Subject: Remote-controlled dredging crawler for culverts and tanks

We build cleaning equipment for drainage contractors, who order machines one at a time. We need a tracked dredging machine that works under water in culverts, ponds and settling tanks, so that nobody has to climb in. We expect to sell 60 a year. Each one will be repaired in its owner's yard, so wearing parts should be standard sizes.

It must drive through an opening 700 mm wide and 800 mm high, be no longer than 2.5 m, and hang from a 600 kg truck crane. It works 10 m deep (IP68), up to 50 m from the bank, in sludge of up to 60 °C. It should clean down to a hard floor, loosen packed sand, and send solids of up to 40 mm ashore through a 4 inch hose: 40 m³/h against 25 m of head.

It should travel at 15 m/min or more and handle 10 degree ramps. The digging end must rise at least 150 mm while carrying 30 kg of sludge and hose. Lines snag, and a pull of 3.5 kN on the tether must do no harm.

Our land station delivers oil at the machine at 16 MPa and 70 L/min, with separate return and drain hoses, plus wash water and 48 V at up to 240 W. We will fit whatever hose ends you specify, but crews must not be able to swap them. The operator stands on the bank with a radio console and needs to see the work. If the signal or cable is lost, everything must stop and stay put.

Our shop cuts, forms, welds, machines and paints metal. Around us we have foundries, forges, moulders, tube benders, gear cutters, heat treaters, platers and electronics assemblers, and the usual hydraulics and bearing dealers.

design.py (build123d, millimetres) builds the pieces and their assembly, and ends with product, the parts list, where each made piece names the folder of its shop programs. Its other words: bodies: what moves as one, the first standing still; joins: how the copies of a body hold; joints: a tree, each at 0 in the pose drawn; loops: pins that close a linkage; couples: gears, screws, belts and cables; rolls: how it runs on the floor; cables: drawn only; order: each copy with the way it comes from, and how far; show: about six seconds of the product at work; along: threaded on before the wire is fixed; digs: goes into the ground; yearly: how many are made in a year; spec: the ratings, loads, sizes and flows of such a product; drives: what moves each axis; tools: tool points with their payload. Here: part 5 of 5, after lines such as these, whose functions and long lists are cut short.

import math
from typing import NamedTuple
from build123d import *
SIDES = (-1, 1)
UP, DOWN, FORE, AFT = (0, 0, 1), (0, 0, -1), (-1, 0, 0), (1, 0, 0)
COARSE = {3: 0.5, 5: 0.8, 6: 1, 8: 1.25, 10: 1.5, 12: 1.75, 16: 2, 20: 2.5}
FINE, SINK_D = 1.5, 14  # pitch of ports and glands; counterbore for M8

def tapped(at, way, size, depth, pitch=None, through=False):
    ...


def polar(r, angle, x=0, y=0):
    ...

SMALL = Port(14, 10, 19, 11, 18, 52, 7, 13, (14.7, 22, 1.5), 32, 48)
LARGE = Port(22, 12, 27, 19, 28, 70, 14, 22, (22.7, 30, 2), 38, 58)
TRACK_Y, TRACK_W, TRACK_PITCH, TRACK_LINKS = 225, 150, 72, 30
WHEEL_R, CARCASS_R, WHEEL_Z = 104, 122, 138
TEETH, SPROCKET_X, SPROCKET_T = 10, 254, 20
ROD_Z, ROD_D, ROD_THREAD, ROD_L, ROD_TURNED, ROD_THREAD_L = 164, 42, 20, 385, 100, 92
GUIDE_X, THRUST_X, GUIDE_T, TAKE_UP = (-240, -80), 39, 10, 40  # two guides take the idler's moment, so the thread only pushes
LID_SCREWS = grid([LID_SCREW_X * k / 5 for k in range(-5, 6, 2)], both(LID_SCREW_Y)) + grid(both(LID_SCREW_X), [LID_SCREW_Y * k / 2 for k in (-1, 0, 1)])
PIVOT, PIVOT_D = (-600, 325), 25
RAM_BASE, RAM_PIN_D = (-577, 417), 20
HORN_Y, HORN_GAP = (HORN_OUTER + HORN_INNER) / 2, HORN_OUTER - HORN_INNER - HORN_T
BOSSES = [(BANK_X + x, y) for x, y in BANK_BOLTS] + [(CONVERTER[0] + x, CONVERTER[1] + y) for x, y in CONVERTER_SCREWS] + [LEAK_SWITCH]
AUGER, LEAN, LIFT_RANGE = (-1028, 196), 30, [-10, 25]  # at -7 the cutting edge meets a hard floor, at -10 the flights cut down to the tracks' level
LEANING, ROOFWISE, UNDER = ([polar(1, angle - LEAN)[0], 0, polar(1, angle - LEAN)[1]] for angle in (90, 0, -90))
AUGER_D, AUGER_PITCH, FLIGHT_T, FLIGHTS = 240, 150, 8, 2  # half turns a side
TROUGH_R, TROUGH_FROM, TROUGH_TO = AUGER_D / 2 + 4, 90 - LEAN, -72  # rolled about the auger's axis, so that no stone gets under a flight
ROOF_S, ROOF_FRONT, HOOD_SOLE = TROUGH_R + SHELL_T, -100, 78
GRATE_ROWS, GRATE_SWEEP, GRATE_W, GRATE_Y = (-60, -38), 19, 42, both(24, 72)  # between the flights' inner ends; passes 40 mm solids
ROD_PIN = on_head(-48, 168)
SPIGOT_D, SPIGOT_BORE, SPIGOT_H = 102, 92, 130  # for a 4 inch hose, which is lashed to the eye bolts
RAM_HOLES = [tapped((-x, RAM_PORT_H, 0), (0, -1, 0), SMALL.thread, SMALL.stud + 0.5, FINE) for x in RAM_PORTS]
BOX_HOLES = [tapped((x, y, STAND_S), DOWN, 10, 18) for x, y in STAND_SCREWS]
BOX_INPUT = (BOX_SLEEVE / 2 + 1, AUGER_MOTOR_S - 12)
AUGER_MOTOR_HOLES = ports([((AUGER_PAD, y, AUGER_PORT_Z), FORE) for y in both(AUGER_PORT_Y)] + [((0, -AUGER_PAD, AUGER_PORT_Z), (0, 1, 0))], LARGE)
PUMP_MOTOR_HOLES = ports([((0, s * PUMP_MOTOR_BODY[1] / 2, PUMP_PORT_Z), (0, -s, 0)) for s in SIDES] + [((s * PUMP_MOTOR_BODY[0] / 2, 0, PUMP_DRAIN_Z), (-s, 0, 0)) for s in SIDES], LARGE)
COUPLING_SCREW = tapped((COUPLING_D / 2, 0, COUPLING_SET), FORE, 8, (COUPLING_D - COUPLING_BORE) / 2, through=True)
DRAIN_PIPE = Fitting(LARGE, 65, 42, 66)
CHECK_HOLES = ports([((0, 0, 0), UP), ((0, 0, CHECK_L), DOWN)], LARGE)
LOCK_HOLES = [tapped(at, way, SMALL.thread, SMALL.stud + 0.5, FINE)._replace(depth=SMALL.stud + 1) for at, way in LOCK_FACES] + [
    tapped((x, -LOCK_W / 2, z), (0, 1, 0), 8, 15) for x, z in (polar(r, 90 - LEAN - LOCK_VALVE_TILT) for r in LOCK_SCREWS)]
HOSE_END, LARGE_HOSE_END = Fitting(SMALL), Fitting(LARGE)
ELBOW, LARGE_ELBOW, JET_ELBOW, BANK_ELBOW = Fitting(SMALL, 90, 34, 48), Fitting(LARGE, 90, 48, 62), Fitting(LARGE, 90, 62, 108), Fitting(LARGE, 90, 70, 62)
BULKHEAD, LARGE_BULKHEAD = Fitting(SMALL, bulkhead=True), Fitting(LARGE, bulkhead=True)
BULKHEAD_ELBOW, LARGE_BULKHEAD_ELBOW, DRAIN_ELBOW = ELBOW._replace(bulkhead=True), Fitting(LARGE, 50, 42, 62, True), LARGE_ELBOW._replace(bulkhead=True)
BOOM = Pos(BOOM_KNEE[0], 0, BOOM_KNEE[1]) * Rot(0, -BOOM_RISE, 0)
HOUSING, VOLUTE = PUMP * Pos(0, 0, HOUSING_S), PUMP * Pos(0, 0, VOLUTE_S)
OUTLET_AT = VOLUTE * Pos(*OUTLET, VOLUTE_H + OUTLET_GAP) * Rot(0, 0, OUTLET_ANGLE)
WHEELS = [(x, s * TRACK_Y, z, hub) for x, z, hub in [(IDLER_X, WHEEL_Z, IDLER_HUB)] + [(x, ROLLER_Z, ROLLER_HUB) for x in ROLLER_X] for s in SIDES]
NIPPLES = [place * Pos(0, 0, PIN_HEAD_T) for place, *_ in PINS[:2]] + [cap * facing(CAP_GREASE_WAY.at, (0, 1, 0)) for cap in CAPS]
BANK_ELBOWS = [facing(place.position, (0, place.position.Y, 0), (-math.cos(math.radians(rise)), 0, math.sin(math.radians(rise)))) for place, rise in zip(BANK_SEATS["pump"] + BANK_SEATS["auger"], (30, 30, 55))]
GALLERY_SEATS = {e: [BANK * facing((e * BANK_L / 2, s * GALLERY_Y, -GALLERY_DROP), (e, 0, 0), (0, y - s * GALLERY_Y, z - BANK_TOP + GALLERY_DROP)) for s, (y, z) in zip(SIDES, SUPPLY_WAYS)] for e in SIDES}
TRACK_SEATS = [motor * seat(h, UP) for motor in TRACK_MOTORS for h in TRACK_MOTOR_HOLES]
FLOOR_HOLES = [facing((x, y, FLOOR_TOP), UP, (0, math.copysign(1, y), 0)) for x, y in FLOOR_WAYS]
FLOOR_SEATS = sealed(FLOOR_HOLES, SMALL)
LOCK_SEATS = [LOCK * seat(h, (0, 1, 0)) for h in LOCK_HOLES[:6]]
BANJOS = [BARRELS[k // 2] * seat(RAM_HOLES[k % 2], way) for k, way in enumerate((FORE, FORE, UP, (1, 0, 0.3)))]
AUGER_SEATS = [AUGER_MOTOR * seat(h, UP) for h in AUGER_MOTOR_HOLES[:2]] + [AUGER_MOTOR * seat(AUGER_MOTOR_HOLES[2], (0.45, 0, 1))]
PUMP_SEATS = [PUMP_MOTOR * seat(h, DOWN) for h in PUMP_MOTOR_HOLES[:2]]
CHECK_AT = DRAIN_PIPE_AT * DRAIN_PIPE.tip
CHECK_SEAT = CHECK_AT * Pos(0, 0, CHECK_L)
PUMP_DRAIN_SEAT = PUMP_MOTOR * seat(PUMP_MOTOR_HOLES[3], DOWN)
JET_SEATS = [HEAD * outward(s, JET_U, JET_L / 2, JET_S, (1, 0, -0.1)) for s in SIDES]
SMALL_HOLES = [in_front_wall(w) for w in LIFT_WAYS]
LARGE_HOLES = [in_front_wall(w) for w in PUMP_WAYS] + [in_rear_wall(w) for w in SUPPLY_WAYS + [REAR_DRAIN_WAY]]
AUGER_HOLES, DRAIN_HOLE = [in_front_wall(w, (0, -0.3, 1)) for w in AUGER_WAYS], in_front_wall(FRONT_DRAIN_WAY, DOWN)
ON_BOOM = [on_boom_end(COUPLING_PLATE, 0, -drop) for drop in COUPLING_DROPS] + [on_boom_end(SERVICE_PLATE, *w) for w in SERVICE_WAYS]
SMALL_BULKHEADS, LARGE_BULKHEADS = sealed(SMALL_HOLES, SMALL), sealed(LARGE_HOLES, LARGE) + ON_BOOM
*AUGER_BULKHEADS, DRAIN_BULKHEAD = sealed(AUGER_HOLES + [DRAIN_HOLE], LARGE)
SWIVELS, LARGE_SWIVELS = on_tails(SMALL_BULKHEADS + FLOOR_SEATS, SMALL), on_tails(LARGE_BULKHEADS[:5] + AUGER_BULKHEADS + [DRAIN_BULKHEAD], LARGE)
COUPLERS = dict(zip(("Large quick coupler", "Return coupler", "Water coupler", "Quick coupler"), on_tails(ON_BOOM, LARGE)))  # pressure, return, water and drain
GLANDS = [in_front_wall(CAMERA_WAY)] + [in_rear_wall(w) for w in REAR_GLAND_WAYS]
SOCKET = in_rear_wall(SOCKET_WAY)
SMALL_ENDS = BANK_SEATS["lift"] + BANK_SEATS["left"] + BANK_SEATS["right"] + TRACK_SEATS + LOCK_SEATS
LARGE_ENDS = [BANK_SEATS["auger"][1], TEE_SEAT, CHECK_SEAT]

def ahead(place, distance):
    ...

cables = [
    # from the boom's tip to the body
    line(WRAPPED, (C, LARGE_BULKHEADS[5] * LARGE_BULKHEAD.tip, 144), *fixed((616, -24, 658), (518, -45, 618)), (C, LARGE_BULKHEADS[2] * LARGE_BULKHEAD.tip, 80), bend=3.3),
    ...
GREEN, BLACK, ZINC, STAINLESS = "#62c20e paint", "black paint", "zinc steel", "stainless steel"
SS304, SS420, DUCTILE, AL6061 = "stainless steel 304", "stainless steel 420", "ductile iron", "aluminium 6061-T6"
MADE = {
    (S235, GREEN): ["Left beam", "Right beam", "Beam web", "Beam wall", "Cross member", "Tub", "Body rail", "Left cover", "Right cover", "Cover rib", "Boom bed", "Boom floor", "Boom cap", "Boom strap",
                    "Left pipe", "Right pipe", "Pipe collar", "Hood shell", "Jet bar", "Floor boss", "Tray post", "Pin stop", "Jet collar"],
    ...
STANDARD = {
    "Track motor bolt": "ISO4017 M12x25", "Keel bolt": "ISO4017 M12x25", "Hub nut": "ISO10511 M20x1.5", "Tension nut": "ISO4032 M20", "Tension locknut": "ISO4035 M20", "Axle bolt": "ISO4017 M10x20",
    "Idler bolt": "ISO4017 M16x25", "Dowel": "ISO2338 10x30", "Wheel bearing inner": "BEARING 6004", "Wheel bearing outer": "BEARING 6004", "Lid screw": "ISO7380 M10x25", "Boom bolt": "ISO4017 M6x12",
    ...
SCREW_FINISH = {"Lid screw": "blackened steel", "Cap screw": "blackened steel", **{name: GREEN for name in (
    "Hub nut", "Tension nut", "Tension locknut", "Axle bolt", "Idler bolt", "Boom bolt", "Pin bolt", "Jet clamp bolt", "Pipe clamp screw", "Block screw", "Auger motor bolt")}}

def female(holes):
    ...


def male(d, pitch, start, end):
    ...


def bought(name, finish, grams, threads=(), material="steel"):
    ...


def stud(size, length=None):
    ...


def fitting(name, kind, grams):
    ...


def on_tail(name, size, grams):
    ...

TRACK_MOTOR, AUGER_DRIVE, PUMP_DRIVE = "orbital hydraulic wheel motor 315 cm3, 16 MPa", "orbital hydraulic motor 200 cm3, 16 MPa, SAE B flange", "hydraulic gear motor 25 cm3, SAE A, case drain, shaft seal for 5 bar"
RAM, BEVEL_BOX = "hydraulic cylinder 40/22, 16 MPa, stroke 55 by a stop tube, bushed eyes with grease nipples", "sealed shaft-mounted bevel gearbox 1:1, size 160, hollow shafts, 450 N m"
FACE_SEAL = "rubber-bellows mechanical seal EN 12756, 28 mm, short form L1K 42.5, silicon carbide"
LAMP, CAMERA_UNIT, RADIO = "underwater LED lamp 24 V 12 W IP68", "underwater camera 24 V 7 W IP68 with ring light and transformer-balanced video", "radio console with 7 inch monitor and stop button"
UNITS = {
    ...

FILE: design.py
    "Gallery plug": bought("screw plug DIN 908 M22x1.5 with seal", ZINC, 50, stud(LARGE)), "Oil plug": bought("screw plug DIN 908 M14x1.5 with seal", ZINC, 20, stud(SMALL)),
    "Drain plug": bought("screw plug DIN 908 M14x1.5 with seal", ZINC, 20, stud(SMALL)),
    "Body relief valve": bought("enclosure pressure relief valve M22x1.5 with seal, opens at 0.35 bar, 80 L/min", STAINLESS, 90, stud(LARGE), SS304),
    "Leak switch": bought("float switch with reed contact, 24 V, M8 stud", "white plastic", 25, male(8, COARSE[8], (0, 0, 0), (0, 0, -10)), "PP"),
    "Converter": bought("potted step-down converter 30 to 60 V in, 24 V 12.5 A out, with input fuse", "aluminium", 1100, material="aluminium"),
    "Relief valve": bought("sandwich cross-port relief and make-up valve ISO 4401-03, set from 5 to 21 MPa, zinc-nickel plated", ZINC, 1200),
    "Brake valve": bought("sandwich double counterbalance valve with relief ISO 4401-03, leak-free, zinc-nickel plated", ZINC, 1300),
    "Flow regulator": bought("sandwich pressure-compensated flow regulator in P, ISO 4401-03, set to 53 L/min, zinc-nickel plated", ZINC, 1100),
    "Reversing valve": bought("proportional 4/3 solenoid valve ISO 4401-03, P blocked and A and B to T in the centre, 24 V 30 W", "dark grey paint", 2000),
    "Pump valve": bought("4/2 solenoid valve ISO 4401-03, spring to P blocked with A and B to T, 80 L/min, 24 V 30 W", "dark grey paint", 1500),
    "Pin washer": bought("washer ISO 7093 M10", GREEN, 12), "Rod pin washer": bought("washer ISO 7093 M10", ZINC, 12), "Impeller washer": bought("washer 8.4 x 36 x 3 A4", STAINLESS, 22, material=SS304),
    "Impeller bolt": bought("hex bolt M8x20 A4 with DIN 267-28 thread lock", STAINLESS, 13, male(8, 1.25, (0, 0, 0), (0, 0, -20)), SS304),
    "Cylinder barrel": bought(RAM, GREEN, 2400, female(RAM_HOLES)), "Cylinder rod": bought(RAM, GREEN, 1100),
    "Pivot bush": bought("bronze bush ISO 4379 25 x 30 x 20", "bronze", 38, material="phosphor bronze"),
    "Auger key": bought("parallel key DIN 6885 A 12 x 8 x 80", "steel", 58), "Pump key": bought("parallel key DIN 6885 A 8 x 7 x 32 A4", STAINLESS, 13, material=SS304),
    "Coupling key": bought("parallel key DIN 6885 A 6 x 6 x 28", "steel", 8),
    "Auger circlip": bought("circlip DIN 471 40 x 1.75, stainless", STAINLESS, 6, material="stainless spring steel 301") | {"flexible": True},
    "Coupling hub": bought("jaw coupling hub size 28, bore 20 with keyway", "aluminium", 330, female([COUPLING_SCREW]), "aluminium"),
    "Coupling spider": bought("jaw coupling spider size 28, 92 Shore A, 95 N m", "orange rubber", 25, material="TPU"),
    "Torque bush": bought("rubber bush 98 x 112 x 25, NBR 70", "black rubber", 60, material="rubber NBR"),
    "Bevel box": bought(BEVEL_BOX, GREEN, 14400, female(BOX_HOLES)), "Bevel box output": bought(BEVEL_BOX, "steel", 2400), "Bevel box input": bought(BEVEL_BOX, "steel", 3100),
    "Auger motor": bought(AUGER_DRIVE, GREEN, 9700, female(AUGER_MOTOR_HOLES)), "Auger motor shaft": bought(AUGER_DRIVE, "steel", 800),
    "Face seal head": bought(FACE_SEAL, STAINLESS, 110, material=SS304), "Face seal seat": bought(FACE_SEAL, "dark grey", 30, material="ceramic"),
    "Pump motor": bought(PUMP_DRIVE, GREEN, 4200, female(PUMP_MOTOR_HOLES)), "Pump motor shaft": bought(PUMP_DRIVE, "steel", 200),
    "Load-holding valve": bought("double counterbalance valve for two cylinders, 25 MPa, zinc-nickel plated", "blackened steel", 1000, female(LOCK_HOLES)),
    "Check valve": bought("in-line check valve M22x1.5", "#27323f paint", 400, female(CHECK_HOLES)),
    "Drain bend": bought("tube bend M22x1.5 with swivel nuts", GREEN, 230, stud(LARGE) + male(LARGE.thread, FINE, DRAIN_PIPE.tip.position, ahead(DRAIN_PIPE.tip, LARGE.stud))),
    "Hose end": fitting("straight swivel hose end", HOSE_END, 70), "Large hose end": fitting("straight swivel hose end", LARGE_HOSE_END, 190),
    "Drain elbow": fitting("bulkhead hose elbow", DRAIN_ELBOW, 290), "Large hose elbow": fitting("swivel hose elbow", LARGE_ELBOW, 240), "Jet elbow": fitting("long swivel hose elbow", JET_ELBOW, 290),
    "Bulkhead": fitting("bulkhead hose union", BULKHEAD, 95), "Bulkhead elbow": fitting("bulkhead hose elbow", BULKHEAD_ELBOW, 115),
    "Large bulkhead": fitting("bulkhead hose union", LARGE_BULKHEAD, 240), "Large bulkhead elbow": fitting("bulkhead hose elbow", LARGE_BULKHEAD_ELBOW, 280),
    "Bank elbow": fitting("high swivel hose elbow", BANK_ELBOW, 270), "Swivel end": on_tail("hose end with swivel nut", SMALL, 55), "Large swivel end": on_tail("hose end with swivel nut", LARGE, 140),
    "Large quick coupler": on_tail("flat-face quick coupling nipple ISO 16028 size 16,", LARGE, 290), "Return coupler": on_tail("flat-face quick coupling socket ISO 16028 size 16,", LARGE, 560),
    "Quick coupler": on_tail("flat-face quick coupling nipple ISO 16028 size 10,", LARGE, 140),
    "Water coupler": bought("claw coupling for water, 40 mm between lugs, M22x1.5, 10 bar", "brass", 130, female([tapped((0, 0, 0), UP, LARGE.thread, LARGE.stud, FINE)]), "brass"),
    "Large bulkhead nut": bought("bulkhead locknut M22x1.5", ZINC, 25, female([tapped((0, 0, 0), UP, LARGE.thread, 8, FINE)])),
    "Bonded seal": bought("self-centring bonded seal M14, stainless ring with NBR lip", STAINLESS, 2, material=SS304),
    "Large bonded seal": bought("self-centring bonded seal M22, stainless ring with NBR lip", STAINLESS, 4, material=SS304),
    "Grease nipple": bought("flush grease nipple DIN 3405 M6", ZINC, 2, male(6, COARSE[6], (0, 0, 0), (0, 0, -5.5))),
    "Banjo": bought("banjo hose end with hollow bolt M14x1.5", "#d9cba4 metal", 130, stud(SMALL, SMALL.stud - 2)),
    **{"Console " + name: bought(RADIO, finish, grams, material="ABS") for name, finish, grams in (
        ("case", "#f2552c plastic", 1300), ("panel", "#e4e4e4 plastic", 300), ("lever", "black plastic", 60), ("guard", "#474d58 plastic", 90), ("left guard", "#474d58 plastic", 90),
        ("monitor", "#30343b plastic", 460), ("screen", "#0b1016 plastic", 20), ("strap", "#23262c fabric", 120))},
}
pieces = {name: {"folder": name.lower().replace(" ", "_").replace("-", "_"), "material": material, "finish": finish} for (material, finish), names in MADE.items() for name in names}
pieces |= {name: {"bought": size, **({"finish": SCREW_FINISH[name]} if name in SCREW_FINISH else {})} for name, size in STANDARD.items()} | UNITS


def copies(name, *numbers):
    return [f"{name}-{n}" for n in numbers]


def first(name, count):
    return copies(name, *range(1, count + 1))


def ones(*names):
    return [f"{name}-1" for name in names]


def pairs(*names):
    return [copy for name in names for copy in first(name, 2)]


def two(name, k):
    """The k-th pair of copies."""
    return copies(name, 2 * k - 1, 2 * k)


HANDS = ((1, -1, "left"), (2, 1, "right"))
FLIGHTS_OF = {"left": first("Right-hand flight", FLIGHTS), "right": first("Left-hand flight", FLIGHTS)}  # they sweep back along the ground and toward the middle
WHEEL_NAMES = pairs("Idler") + first("Roller", 4)
AXLE_NAMES = pairs("Idler axle") + first("Roller axle", 4)
WHEEL_PARTS = [{part: two(name, k) for part, name in zip(("inner", "outer", "sleeve", "seal", "bolt"), names)} for names, count in (
    (("Idler bearing inner", "Idler bearing outer", "Idler sleeve", "Idler seal", "Idler bolt"), 2),
    (("Wheel bearing inner", "Wheel bearing outer", "Seal sleeve", "Wheel seal", "Axle bolt"), 4)) for k in range(1, count + 1)]
WHEEL_JOINTS = [f"{hand} {name}" for name in ("idler", "front roller", "rear roller") for _, _, hand in HANDS]
Y = (0, 1, 0)

bodies = {
    "chassis": ["Tub-1"],
    "head": ones("Hood shell", "Skid", "Duct back", "Duct front", "Head deck", "Cutting edge", "Bevel box", "Torque block", "Torque bush", "Motor stand", "Auger motor", "Wear plate", "Volute", "Face seal seat",
                 "Bearing housing", "Oil plug", "Pump lip seal", "Thrust bearing outer", "Bearing spacer", "Pump bearing outer", "Motor bell", "Foot O-ring", "Bell O-ring", "Outlet gasket", "Pump motor", "Outlet flange",
                 "Outlet spigot", "Jet bar", "Valve post", "Load-holding valve", "Drain bend", "Check valve")
    + pairs("Hood side", "Duct side", "Lift arm", "Rod lug", "Arm boss", "Rod pin", "Rod pin washer", "Rod pin screw", "Bearing cap", "Auger bearing outer", "Auger seal", "Auger motor bolt",
            "Pump motor screw", "Jet bracket", "Jet clamp", "Jet collar", "Valve post bolt", "Jet elbow")
    + two("Pin stop", 3) + two("Grease nipple", 2) + two("Dowel", 2) + first("Cap screw", 8) + first("Volute screw", 7) + first("Large hose elbow", 6) + copies("Hose end", *range(11, 17)) + ["Large hose end-3"]
    + [copy for name in ("Block screw", "Stand screw", "Housing screw", "Bell screw", "Outlet screw", "Jet clamp bolt", "Pivot bush") for copy in first(name, 4)],
    "auger": ones("Auger shaft", "Bevel box output") + first("Auger key", 3) + pairs("Auger drum", "Auger hub", "Drum end", "Auger circlip", "Auger sleeve", "Auger bearing inner") + FLIGHTS_OF["left"] + FLIGHTS_OF["right"],
    "auger input": ones("Bevel box input", "Auger motor shaft"),
    "impeller": ones("Impeller", "Impeller washer", "Impeller bolt", "Pump shaft", "Pump key", "Face seal head", "Thrust bearing inner", "Pump bearing inner", "Coupling key", "Coupling spider", "Pump motor shaft")
    + pairs("Coupling hub", "Coupling screw"),
    **{name: [wheel] + parts["outer"] + parts["seal"] for name, wheel, parts in zip(WHEEL_JOINTS, WHEEL_NAMES, WHEEL_PARTS)},
}
joints = [
    {"name": "lift", "type": "hinge", "on": "chassis", "moves": "head", "at": [PIVOT[0], 0, PIVOT[1]], "axis": Y, "range": LIFT_RANGE},  # the cylinders' stroke ends it both ways
    {"name": "auger", "type": "hinge", "on": "head", "moves": "auger", "at": [AUGER[0], 0, AUGER[1]], "axis": Y},
    {"name": "auger input", "type": "hinge", "on": "head", "moves": "auger input", "at": [AUGER[0], 0, AUGER[1]], "axis": LEANING},
    {"name": "impeller", "type": "hinge", "on": "head", "moves": "impeller", "at": list(HOUSING.position), "axis": LEANING},
]
couples = [{"follows": "auger input", "drive": "auger", "ratio": 1, "between": ones("Bevel box input", "Bevel box output"), "unit": True}]
drives = [
    {"joint": "lift", "by": ones("Cylinder barrel", "Cylinder rod"), "rated": 1800, "peak": 2350, "speed": 8, "brake": True},  # both cylinders pull, 8.8 cm2 each on 84 mm; the counterbalance valve is the brake
    {"joint": "auger", "by": ones("Auger motor", "Auger motor shaft"), "rated": 300, "peak": 380, "speed": 600},
    {"joint": "impeller", "by": ones("Pump motor", "Pump motor shaft"), "rated": 43, "peak": 57, "speed": 12000},  # 12 MPa reach the motor at full flow, and 16 at a stall
]
loops = []
for k, s, hand in HANDS:
    bodies |= {
        f"{hand} sprocket": [f"{name}-{k}" for name in ("Sprocket", "Sprocket hub", "Track motor shaft", "Hub washer", "Hub nut")],
        f"{hand} yoke": [f"{name}-{k}" for name in ("Yoke bridge", "Tension rod", "Idler axle")] + [copy for name in ("Yoke cheek", "Idler bearing inner", "Idler sleeve", "Idler bolt") for copy in two(name, k)],
        f"{hand} nuts": [f"Tension nut-{k}", f"Tension locknut-{k}"],
        f"{hand} barrel": [f"Cylinder barrel-{k}"] + two("Banjo", k),
        f"{hand} rod": [f"Cylinder rod-{k}"],
    }
    joints += [
        {"name": f"{hand} track", "type": "hinge", "on": "chassis", "moves": f"{hand} sprocket", "at": [SPROCKET_X, s * TRACK_Y, WHEEL_Z], "axis": (0, -1, 0)},
        {"name": f"{hand} take-up", "type": "slide", "on": "chassis", "moves": f"{hand} yoke", "at": [GUIDE_X[0], s * TRACK_Y, ROD_Z], "axis": AFT, "range": [0, TAKE_UP],
         "after": {f"{hand} tension nuts": -360 * TAKE_UP / COARSE[ROD_THREAD]}, "holds_by": [f"Tension nut-{k}", f"Thrust plate-{k}"]},  # it also goes 10 forward as the track stretches
        {"name": f"{hand} tension nuts", "type": "screw", "on": f"{hand} yoke", "moves": f"{hand} nuts", "at": [THRUST_X - 20, s * TRACK_Y, ROD_Z], "axis": AFT, "pitch": COARSE[ROD_THREAD],
         "range": [-360 * TAKE_UP / COARSE[ROD_THREAD], 0]},
        {"name": f"{hand} cylinder", "type": "hinge", "on": "chassis", "moves": f"{hand} barrel", "at": [RAM_BASE[0], s * HORN_Y, RAM_BASE[1]], "axis": Y},
        {"name": f"{hand} stroke", "type": "slide", "on": f"{hand} barrel", "moves": f"{hand} rod", "at": [RAM_BASE[0], s * HORN_Y, RAM_BASE[1]], "axis": [ROD_PIN[0] - RAM_BASE[0], 0, ROD_PIN[1] - RAM_BASE[1]]},
    ]
    loops.append({"between": [f"{hand} rod", "head"], "at": [ROD_PIN[0], s * HORN_Y, ROD_PIN[1]], "axis": Y})
    drives.append({"joint": f"{hand} track", "by": [f"Track motor-{k}", f"Track motor shaft-{k}"], "rated": 550, "peak": 640, "speed": 142})  # 17 m/min
for k, (name, (x, y, z, _)) in enumerate(zip(WHEEL_JOINTS, WHEELS)):
    n, _, hand = HANDS[k % 2]
    joints.append({"name": name, "type": "hinge", "on": f"{hand} yoke" if k < 2 else "chassis", "moves": name, "at": [x, y, z], "axis": (0, -1, 0)})
    couples.append({"follows": name, "drive": f"{hand} track", "between": [WHEEL_NAMES[k], f"Sprocket-{n}"], "belt": f"Rubber track-{n}"})


def joined(how, one, *others):
    return [[one, other, how] for other in others]


# All welds are MAG; those of the body run unbroken and are leak-tested. Beams, hood and yokes are welded round spacers, and the drums on a keyed mandrel.
# Screws go in with medium thread lock, and the motors' flanges, the motor stand and the volute's foot with flange sealant.
joins = [
    *joined("weld", "Tub-1", *ones("Front wall", "Rear wall", "Lid flange", "Left cover", "Right cover"), *pairs("Body rail"), *copies("Cover rib", 1, 3), *first("Floor boss", len(BOSSES)), *first("Tray post", 4)),
    *joined("weld", "Front wall-1", "Lid flange-1", *pairs("Outer horn", "Inner horn")),
    *joined("weld", "Rear wall-1", "Lid flange-1", "Rear deck-1", *pairs("Lamp lug"), *copies("Cover rib", 2, 4)),
    *joined("weld", "Rear deck-1", *ones("Boom bed", "Boom front", "Boom floor"), *pairs("Boom side", "Body rail")),
    *joined("weld", "Boom side-2", "Service plate-1"),
    *joined("weld", "Left cover-1", "Pipe stand-1", "Cover rib-2"), *joined("weld", "Right cover-1", "Pipe stand-2", "Cover rib-4"),
    *joined("weld", "Pipe tee-1", *ones("Left pipe", "Right pipe")),
    *joined("crimp", "Left pipe-1", "Pipe hose end-1"), *joined("crimp", "Right pipe-1", "Pipe hose end-2"),  # cutting rings
    *joined("weld", "Hood shell-1", *ones("Skid", "Head deck", "Duct front", "Cutting edge"), *pairs("Hood side", "Duct side", "Lift arm", "Rod lug", "Jet bracket")),
    *joined("weld", "Head deck-1", "Valve post-1", "Duct front-1", "Duct back-1"), *joined("weld", "Skid-1", "Duct back-1"),
    *joined("weld", "Outlet flange-1", "Outlet spigot-1"), *joined("weld", "Jet bar-1", *pairs("Jet collar")),
    *joined("press", "Head deck-1", *two("Dowel", 2)),
    *joined("press", "Pump shaft-1", *ones("Face seal head", "Thrust bearing inner", "Pump bearing inner")),  # the seal grips by its rubber bellows and its seat by a rubber cup
    *joined("press", "Bearing housing-1", "Face seal seat-1", "Pump lip seal-1"),
    *joined("press", "Torque block-1", "Torque bush-1"), *joined("press", "Tray-1", *first("Standoff", 4)),
    *joined("rests", "Console case-1", "Lid-1"),
]
for k, s, hand in HANDS:
    joins += [
        *joined("weld", f"{hand.title()} beam-1", *two("Rod guide", k), f"Thrust plate-{k}", f"Beam end-{k}", f"Beam web-{k}", f"Beam wall-{k}"),
        *joined("weld", f"Beam web-{k}", *two("Rod guide", k), f"Thrust plate-{k}", f"Beam end-{k}", *pairs("Cross member")),
        *joined("weld", f"Beam wall-{k}", *two("Rod guide", k)),
        *joined("weld", f"Beam end-{k}", f"Motor plate-{k}"),
        *joined("weld", f"Keel-{k}", *pairs("Cross member")),
        *joined("weld", f"Sprocket-{k}", f"Sprocket hub-{k}"),
        *joined("weld", f"Yoke bridge-{k}", f"Tension rod-{k}", *two("Yoke cheek", k)),
        *joined("weld", f"Horn cap-{k}", f"Outer horn-{k}", f"Inner horn-{k}"), *joined("weld", f"Outer horn-{k}", f"Cover rib-{2 * k - 1}"),
        *joined("weld", f"Inner horn-{k}", *copies("Pin stop", k, k + 2)), *joined("weld", f"Rod lug-{k}", f"Pin stop-{k + 4}"),
        *joined("weld", f"Body rail-{k}", "Boom bed-1"), *joined("press", f"Body rail-{k}", f"Dowel-{k}"),
        *joined("weld", f"Boom side-{k}", "Boom floor-1", "Boom front-1", "Coupling plate-1"),
        *joined("weld", f"{hand.title()} pipe-1", f"Pipe collar-{k}"),
        *joined("weld", f"Duct side-{k}", "Skid-1", "Head deck-1", "Duct back-1", "Duct front-1"),
        *joined("weld", f"Lift arm-{k}", f"Arm boss-{k}"),
        *joined("weld", f"Auger drum-{k}", f"Auger hub-{k}", f"Drum end-{k}", *FLIGHTS_OF[hand]),
        *joined("press", f"Arm boss-{k}", *two("Pivot bush", k)),
        *joined("press", f"Bearing cap-{k}", f"Auger bearing outer-{k}", f"Auger seal-{k}"),
        *joined("glue", "Auger shaft-1", f"Auger sleeve-{k}"),  # retaining compound turns the sleeve and keeps water from passing under it; the drum slides off over it
        *joined("clamp", f"Jet clamp-{k}", "Jet bar-1"), *joined("clamp", f"Pipe clamp-{k}", f"{hand.title()} pipe-1"),
    ]
for wheel, its_axle, parts in zip(WHEEL_NAMES, AXLE_NAMES, WHEEL_PARTS):
    joins += joined("press", wheel, *parts["outer"], *parts["seal"]) + joined("press", its_axle, *parts["inner"]) + joined("glue", its_axle, *parts["sleeve"])


def put(names, way=None, travel=40, **more):
    return {"put": [names] if isinstance(names, str) else list(names), **({"from": [round(v, 4) for v in way], "travel": travel} if way is not None else {}), **more}


def group(name, *steps):
    return {"group": name, "steps": list(steps)}


def screwed(name, places, travel, start=1, flip=False):
    """One step a copy, each along the axis of its seat."""
    return [put(f"{name}-{k}", (ahead(p, 1) - p.position) * (-1 if flip else 1), travel) for k, p in enumerate(places, start)]


def from_inside(name, places, numbers, travel):
    """Copies that go down through the open lid, and then onto the tails of their bulkheads."""
    return [put(f"{name}-{k}", path=[list(ahead(places[k - 1], travel) - places[k - 1].position), [0, -0.1 * places[k - 1].position.Y, 0], [0, 0, 220]]) for k in numbers]


def side(s):
    return (0, s, 0)


def bearing(name, k):
    return [f"{name} inner-{k}", f"{name} outer-{k}"]


def wheel_group(k):
    parts = WHEEL_PARTS[k - 1]
    left, right = zip(parts["inner"], parts["outer"])
    return group(WHEEL_JOINTS[k - 1], put(WHEEL_NAMES[k - 1]), put(left, side(-1)), put(AXLE_NAMES[k - 1], side(1), 100), put(right, side(1)),
                 *[put(copy, side(e)) for name in ("seal", "sleeve") for copy, e in zip(parts[name], SIDES)])


def axle_bolts(k):
    return [put(copy, side(e), 28) for copy, e in zip(WHEEL_PARTS[k - 1]["bolt"], SIDES)]


def each_side(steps):
    return [step for k, s, hand in HANDS for step in steps(k, s, hand)]


order = [
    # undercarriage
    *each_side(lambda k, s, hand: [group(f"{hand} beam", put(f"{hand.title()} beam-1"), put([*two("Rod guide", k), f"Thrust plate-{k}"], DOWN, 150), put(f"Beam web-{k}", side(-s)),
                                         put(f"Beam wall-{k}", side(s)), put(f"Beam end-{k}", AFT), put(f"Motor plate-{k}", AFT))]),
    put("@left beam"), put(pairs("Cross member"), Y), put("@right beam", Y), put(pairs("Keel"), UP, 60),
    *[step for k in range(3, 7) for step in (wheel_group(k), put("@" + WHEEL_JOINTS[k - 1], DOWN, 110), *axle_bolts(k))],
    *each_side(lambda k, s, hand: [
        wheel_group(k),
        group(f"{hand} yoke", put(f"Yoke bridge-{k}"), put(f"Tension rod-{k}", AFT), *[put(copy, side(e)) for copy, e in zip(two("Yoke cheek", k), SIDES)], put(f"@{hand} idler", FORE, 160), *axle_bolts(k)),
        put(f"Tension nut-{k}", path=[[-20, 0, 0], [0, 0, 70]]), put(f"Tension locknut-{k}", UP, 70), put(f"@{hand} yoke", FORE, 390),
        put([f"Track motor-{k}", f"Track motor shaft-{k}"], side(s), 260), put(copies("Track motor bolt", *range(4 * k - 3, 4 * k + 1)), side(s)),
        group(f"{hand} sprocket", put(f"Sprocket hub-{k}"), put(f"Sprocket-{k}", side(s), 60)), put(f"@{hand} sprocket", side(s), 90), put(f"Hub washer-{k}", side(s)), put(f"Hub nut-{k}", side(s)),
        put(f"Rubber track-{k}", in_place="wound")]),  # the endless track is levered over the wheels while the idler is run back
    *screwed("Hose end", TRACK_SEATS, 20, 7),
    # body
    group("boom", put("Boom side-1"), put(ones("Boom floor", "Boom front"), Y), put("Coupling plate-1", Y), put("Boom side-2", Y), put("Service plate-1", Y)),
    *each_side(lambda k, s, hand: [group(f"{hand} horn", put(f"Inner horn-{k}"), put(copies("Pin stop", k, k + 2), side(-s)), put(f"Horn cap-{k}", side(s)), put(f"Outer horn-{k}", side(s)))]),
    group("body", put("Tub-1"), put(first("Floor boss", len(BOSSES)) + first("Tray post", 4), UP), put("Front wall-1", FORE), put("Rear wall-1", AFT), put("Lid flange-1", UP), put("Rear deck-1", AFT),
          put(pairs("Body rail"), DOWN), put("Boom bed-1", DOWN, 60), put(pairs("Lamp lug"), AFT), put("@boom", UP),
          *each_side(lambda k, s, hand: [put(f"@{hand} horn", FORE, 100), put(two("Cover rib", k), side(s), 60), put(f"{hand.title()} cover-1", side(s), 100), put(f"Pipe stand-{k}", (0, s, 1))]),
          put(pairs("Dowel"), DOWN)),
    put("@body", UP), put(first("Keel bolt", 8), DOWN),
    *screwed("Cable gland", GLANDS, 40), *screwed("Umbilical socket", [SOCKET], 40), put(ones("Body relief valve", "Drain plug"), AFT),
    *screwed("Bonded seal", SMALL_HOLES + FLOOR_HOLES, 10), *screwed("Large bonded seal", LARGE_HOLES + AUGER_HOLES + [DRAIN_HOLE], 10),
    *screwed("Bulkhead elbow", FLOOR_SEATS, 50), *screwed("Bulkhead nut", FLOOR_SEATS, 40, 3, True),
    *screwed("Bulkhead", SMALL_BULKHEADS, 45), *from_inside("Bulkhead nut", SMALL_BULKHEADS, (1, 2), -55),
    *screwed("Large bulkhead", LARGE_BULKHEADS[:5], 45), *screwed("Large bulkhead", ON_BOOM[:2], 220, 6),
    *screwed("Large bulkhead elbow", AUGER_BULKHEADS, 45), *screwed("Drain elbow", [DRAIN_BULKHEAD], 45), *screwed("Large bulkhead nut", LARGE_BULKHEADS[:7], 36, 1, True),
    *[put(copy, path=[[70, 0, 0], [0, -40, 0], [0, 0, 100]]) for copy in copies("Large bulkhead nut", 10, 11)], *screwed("Large bulkhead nut", [DRAIN_BULKHEAD], 36, 12, True),
    *screwed("Swivel end", SWIVELS[2:], 14, 3),
    *[put(copy, ahead(BOOM, 1) - BOOM.position, 70) for copy in ["Boom cap-1", *pairs("Boom strap")]], *each_side(lambda k, s, hand: [put(two("Boom bolt", k), side(s), 15)]),
    *screwed("Large bulkhead", ON_BOOM[2:], 45, 8), *screwed("Large bulkhead nut", ON_BOOM[2:], 36, 8, True), *[step for name, place in COUPLERS.items() for step in screwed(name, [place], 110)],
    put("Converter-1", path=[[0, 0, 55], [-10, 0, 0], [0, 0, 190]]), put(pairs("Converter screw"), UP, 230), put("Leak switch-1", UP, 240),
    group("valve bank", put("Manifold-1"), put(pairs("Gallery plug"), FORE), *screwed("Hose end", SMALL_ENDS[:6], 20), *screwed("Large hose end", LARGE_ENDS[:1], 20), *screwed("Bank elbow", BANK_ELBOWS, 20),
          *screwed("Large hose elbow", GALLERY_SEATS[1], 20, 7), put(pairs("Relief valve", "Brake valve") + ["Flow regulator-1"], UP),
          put(first("Reversing valve", 4), UP), put("Pump valve-1", UP), put(first("Valve screw", 20), UP, 100)),
    put("@valve bank", UP, 240), put(first("Manifold screw", 4), UP, 120),
    group("tray", put("Tray-1"), put(first("Standoff", 4), DOWN, 15), put("Driver board-1", UP), put(first("Board screw", 4), UP, 15)),
    put("@tray", path=[[0, 0, 5], [-20, -10, 0], [0, 0, 120]]), put(first("Tray screw", 4), UP, 120),
    *from_inside("Swivel end", SWIVELS, (2, 1), 30), *from_inside("Large swivel end", LARGE_SWIVELS, (8, *range(1, 8)), 20),
    # head
    group("outlet", put("Outlet spigot-1"), put("Outlet flange-1", UNDER)),
    group("pump rotor", put("Pump shaft-1"), put(bearing("Thrust bearing", 1), UNDER, 150), put("Bearing spacer-1", LEANING, 100), put(bearing("Pump bearing", 1), LEANING, 70),
          put("Coupling key-1", ROOFWISE, 10), put("Coupling hub-1", LEANING), put("Coupling screw-1", ROOFWISE, 25)),
    group("pump motor", put(ones("Pump motor", "Pump motor shaft")), put("Coupling hub-2", UNDER), put("Coupling screw-2", ROOFWISE, 25)),
    group("pump", put("Bearing housing-1"), put("Face seal seat-1", UNDER, 50), put("Pump lip seal-1", LEANING, 110), put("@pump rotor", LEANING, 210), put("Face seal head-1", UNDER, 70), put("Oil plug-1", side(-1), 15),
          put("Foot O-ring-1", UNDER, 70), put("Volute-1", UNDER, 70), put(first("Housing screw", 4), LEANING, 25), put("Pump key-1", ROOFWISE, 10), put("Impeller-1", UNDER, 100), put("Impeller washer-1", UNDER),
          put("Impeller bolt-1", UNDER), put("Coupling spider-1", LEANING), put("Bell O-ring-1", LEANING, 60), put("Motor bell-1", LEANING, 70), put(first("Bell screw", 4), LEANING, 100),
          put("@pump motor", LEANING, 80), put(pairs("Pump motor screw"), LEANING)),
    group("auger shaft", put("Auger shaft-1"), put(first("Auger key", 3), AFT, 15)),
    *each_side(lambda k, s, hand: [
        group(f"{hand} auger", put(f"Auger drum-{k}"), put(f"Auger hub-{k}", side(-s), 80), put(f"Drum end-{k}", side(s)), *[put(copy, side(s), 240) for copy in FLIGHTS_OF[hand]]),
        group(f"{hand} cap", put(f"Bearing cap-{k}"), put(bearing("Auger bearing", k), side(-s)), put(f"Auger seal-{k}", side(-s)), put(f"Grease nipple-{k + 2}", AFT, 10)),
        group(f"{hand} arm", put(f"Lift arm-{k}"), put(f"Arm boss-{k}", side(-s), 50))]),

    group("head", put("Hood shell-1"), put("Duct front-1", LEANING), put("Head deck-1", LEANING), *each_side(lambda k, s, hand: [put(f"Duct side-{k}", side(s), 170)]), put("Duct back-1", DOWN),
          put("Skid-1", DOWN), put("Cutting edge-1", DOWN), put(pairs("Rod lug", "Jet bracket") + ["Valve post-1"], LEANING),
          *each_side(lambda k, s, hand: [put(f"Pin stop-{k + 4}", side(-s), 10), put(f"@{hand} arm", side(s), 80), put(f"Hood side-{k}", side(s))]),
          *each_side(lambda k, s, hand: [put(copy, side(e)) for copy, e in zip(two("Pivot bush", k), SIDES)]), put(two("Dowel", 2), LEANING),
          put(ones("Bevel box", "Bevel box output", "Bevel box input"), path=[[(BOX_INPUT[1] - TROUGH_R + 2) * v for v in UNDER], [-260 * v for v in ROOFWISE]]),
          put(["@left auger"], FORE, 300), put(["@right auger"], FORE, 300), put("@auger shaft", side(-1), 620),
          *each_side(lambda k, s, hand: [put(f"Auger circlip-{k}", side(s)), put(f"Auger sleeve-{k}", side(s)), put(f"@{hand} cap", side(s)), put(copies("Cap screw", *range(4 * k - 3, 4 * k + 1)), side(s))]),
          put("Torque block-1", LEANING, 80), put(first("Block screw", 4), LEANING, 60), put("Torque bush-1", LEANING, 50), put("Motor stand-1", LEANING), put(first("Stand screw", 4), LEANING, 50),
          put(ones("Auger motor", "Auger motor shaft"), LEANING, 70), put(pairs("Auger motor bolt"), LEANING),
          put("Wear plate-1", LEANING), put("@pump", LEANING), put(first("Volute screw", 7), LEANING), put("Outlet gasket-1", LEANING), put("@outlet", LEANING), put(first("Outlet screw", 4), LEANING, 25),
          *[put(f"Large hose elbow-{k}", path=[list(ahead(p, 26) - p.position), [300 * v for v in LEANING]]) for k, p in enumerate(AUGER_SEATS, 1)],
          *screwed("Large hose elbow", PUMP_SEATS + [PUMP_DRAIN_SEAT], 14, 4),
          group("drain", put("Check valve-1"), put("Drain bend-1", CHECK_AT.position - ahead(CHECK_AT, 1)), *screwed("Large hose end", [CHECK_SEAT], 20, 3)),
          put("@drain", path=[[-13 * v for v in ROOFWISE], [0, -60, 0], [150 * v for v in LEANING]]),
          group("load valve", put("Load-holding valve-1"), *screwed("Hose end", LOCK_SEATS, 20, 11)), put("@load valve", UP, 60), put(pairs("Valve post bolt"), side(-1))),
    put("@head", FORE, 330),
    *each_side(lambda k, s, hand: [put([f"Cylinder barrel-{k}", f"Cylinder rod-{k}"], UP, 45)] + [step for its_pin, washer, bolt in (
        (f"Pivot pin-{k}", f"Pin washer-{k}", f"Pin bolt-{k}"), (f"Base pin-{k}", f"Pin washer-{k + 2}", f"Pin bolt-{k + 2}"), (f"Rod pin-{k}", f"Rod pin washer-{k}", f"Rod pin screw-{k}"))
        for step in (put(its_pin, side(-s), 50 if "Rod" in its_pin else 72), put(washer, side(s), 8), put(bolt, side(s), 18))]),
    *screwed("Grease nipple", NIPPLES[:2], 10), *screwed("Banjo", BANJOS, 15),
    group("jet bar", put("Jet bar-1"), *each_side(lambda k, s, hand: [put(f"Jet collar-{k}", side(s))])),
    put("@jet bar", LEANING), put(pairs("Jet clamp"), LEANING), put(first("Jet clamp bolt", 4), LEANING), *screwed("Jet elbow", JET_SEATS, 20),
    # fittings outside
    put(first("Eye bolt", 4), UP, 25), put("Camera bracket-1", UP), put(pairs("Camera screw"), UP, 15), put(ones("Camera", "Camera glass"), UP, 70), put("Camera screw-3", side(-1), 15), put("Camera screw-4", side(1), 15),
    *[step for n, e in enumerate(SIDES * 2) for step in (put(f"Lamp arm-{n + 1}", side(e), 10), put(copies("Lamp bolt", 3 * n + 1, 3 * n + 2), side(e), 18))],
    *each_side(lambda k, s, hand: [put([f"Lamp-{k}", f"Lamp glass-{k}"], UP, 120)]), *[put(f"Lamp bolt-{3 * n + 3}", side(e), 18) for n, e in enumerate(SIDES * 2)],
    group("water pipe", put("Pipe tee-1"), put("Left pipe-1", side(-1)), put("Right pipe-1", side(1)), put(pairs("Pipe collar"), FORE, 290), put(pairs("Pipe hose end"), FORE),
          put("Large hose end-2", AFT, 20)),
    put("@water pipe", UP, 80),
    *each_side(lambda k, s, hand: [put(f"Pipe clamp-{k}", (0, s, 1)), put(two("Pipe clamp screw", k), (0, s, 1))]),
    put("Lid gasket-1", UP), put(first("Lid spacer", len(LID_SCREWS)), UP), put("Lid-1", UP), put(first("Lid screw", len(LID_SCREWS)), UP),
    put(ones("Console case", "Console panel", "Console monitor", "Console screen", "Console strap", "Console guard", "Console left guard") + first("Console lever", 4), UP),
]

GRATE_MOUTH = polar(ROOF_S + 22, GRATE_ROWS[1] + GRATE_SWEEP / 2, *AUGER)
product = {
    "name": "Tracked",
    "yearly": 60,
    "pieces": pieces,
    "bodies": bodies,
    "joins": joins,
    "joints": joints,
    "loops": loops,
    "couples": couples,
    "drives": drives,
    "rolls": {"along": FORE, "wheels": [[f"{hand} track", f"Sprocket-{k}"] for k, _, hand in HANDS]},
    "tools": [{"on": "Hood shell-1", "at": [AUGER[0], 0, AUGER[1]], "payload_kg": 30}],  # sludge in the hood and the full discharge hose
    "digs": ["Cutting edge-1"] + pairs("Hood side"),
    "cables": cables,
    "order": order,
    "show": [
        {"move": {"lift": 22}, "seconds": 1.2},
        {"move": {"lift": -6, "auger": -360, "impeller": 1440}, "seconds": 1.4},
        {"move": {"roll": 400, "auger": -1260, "impeller": 5040}, "seconds": 2.6, "steady": True},
        {"move": {"roll": 0, "lift": 0, "auger": -1440, "impeller": 5760}, "seconds": 1.6},
    ],
    "spec": {
        "grams": 400000,
        "volts": 48, "watts": 240, "ip": 68,
        "flows": [{"of": "water", "bar": 2.5, "in": [GRATE_MOUTH[0], 0, GRATE_MOUTH[1]], "out": list(ahead(OUTLET_AT, SPIGOT_H - 5)), "bore": 40}],  # slurry, 25 m of head
        "loads": [{"on": "Boom side-1", "newtons": 3500, "way": AFT},  # the tracks' pull against a snagged tether
                  {"joint": "auger", "newton_metres": 380}, {"joint": "impeller", "newton_metres": 57}, {"joint": "left track", "newton_metres": 640}],  # stalled against the reliefs
    },
}
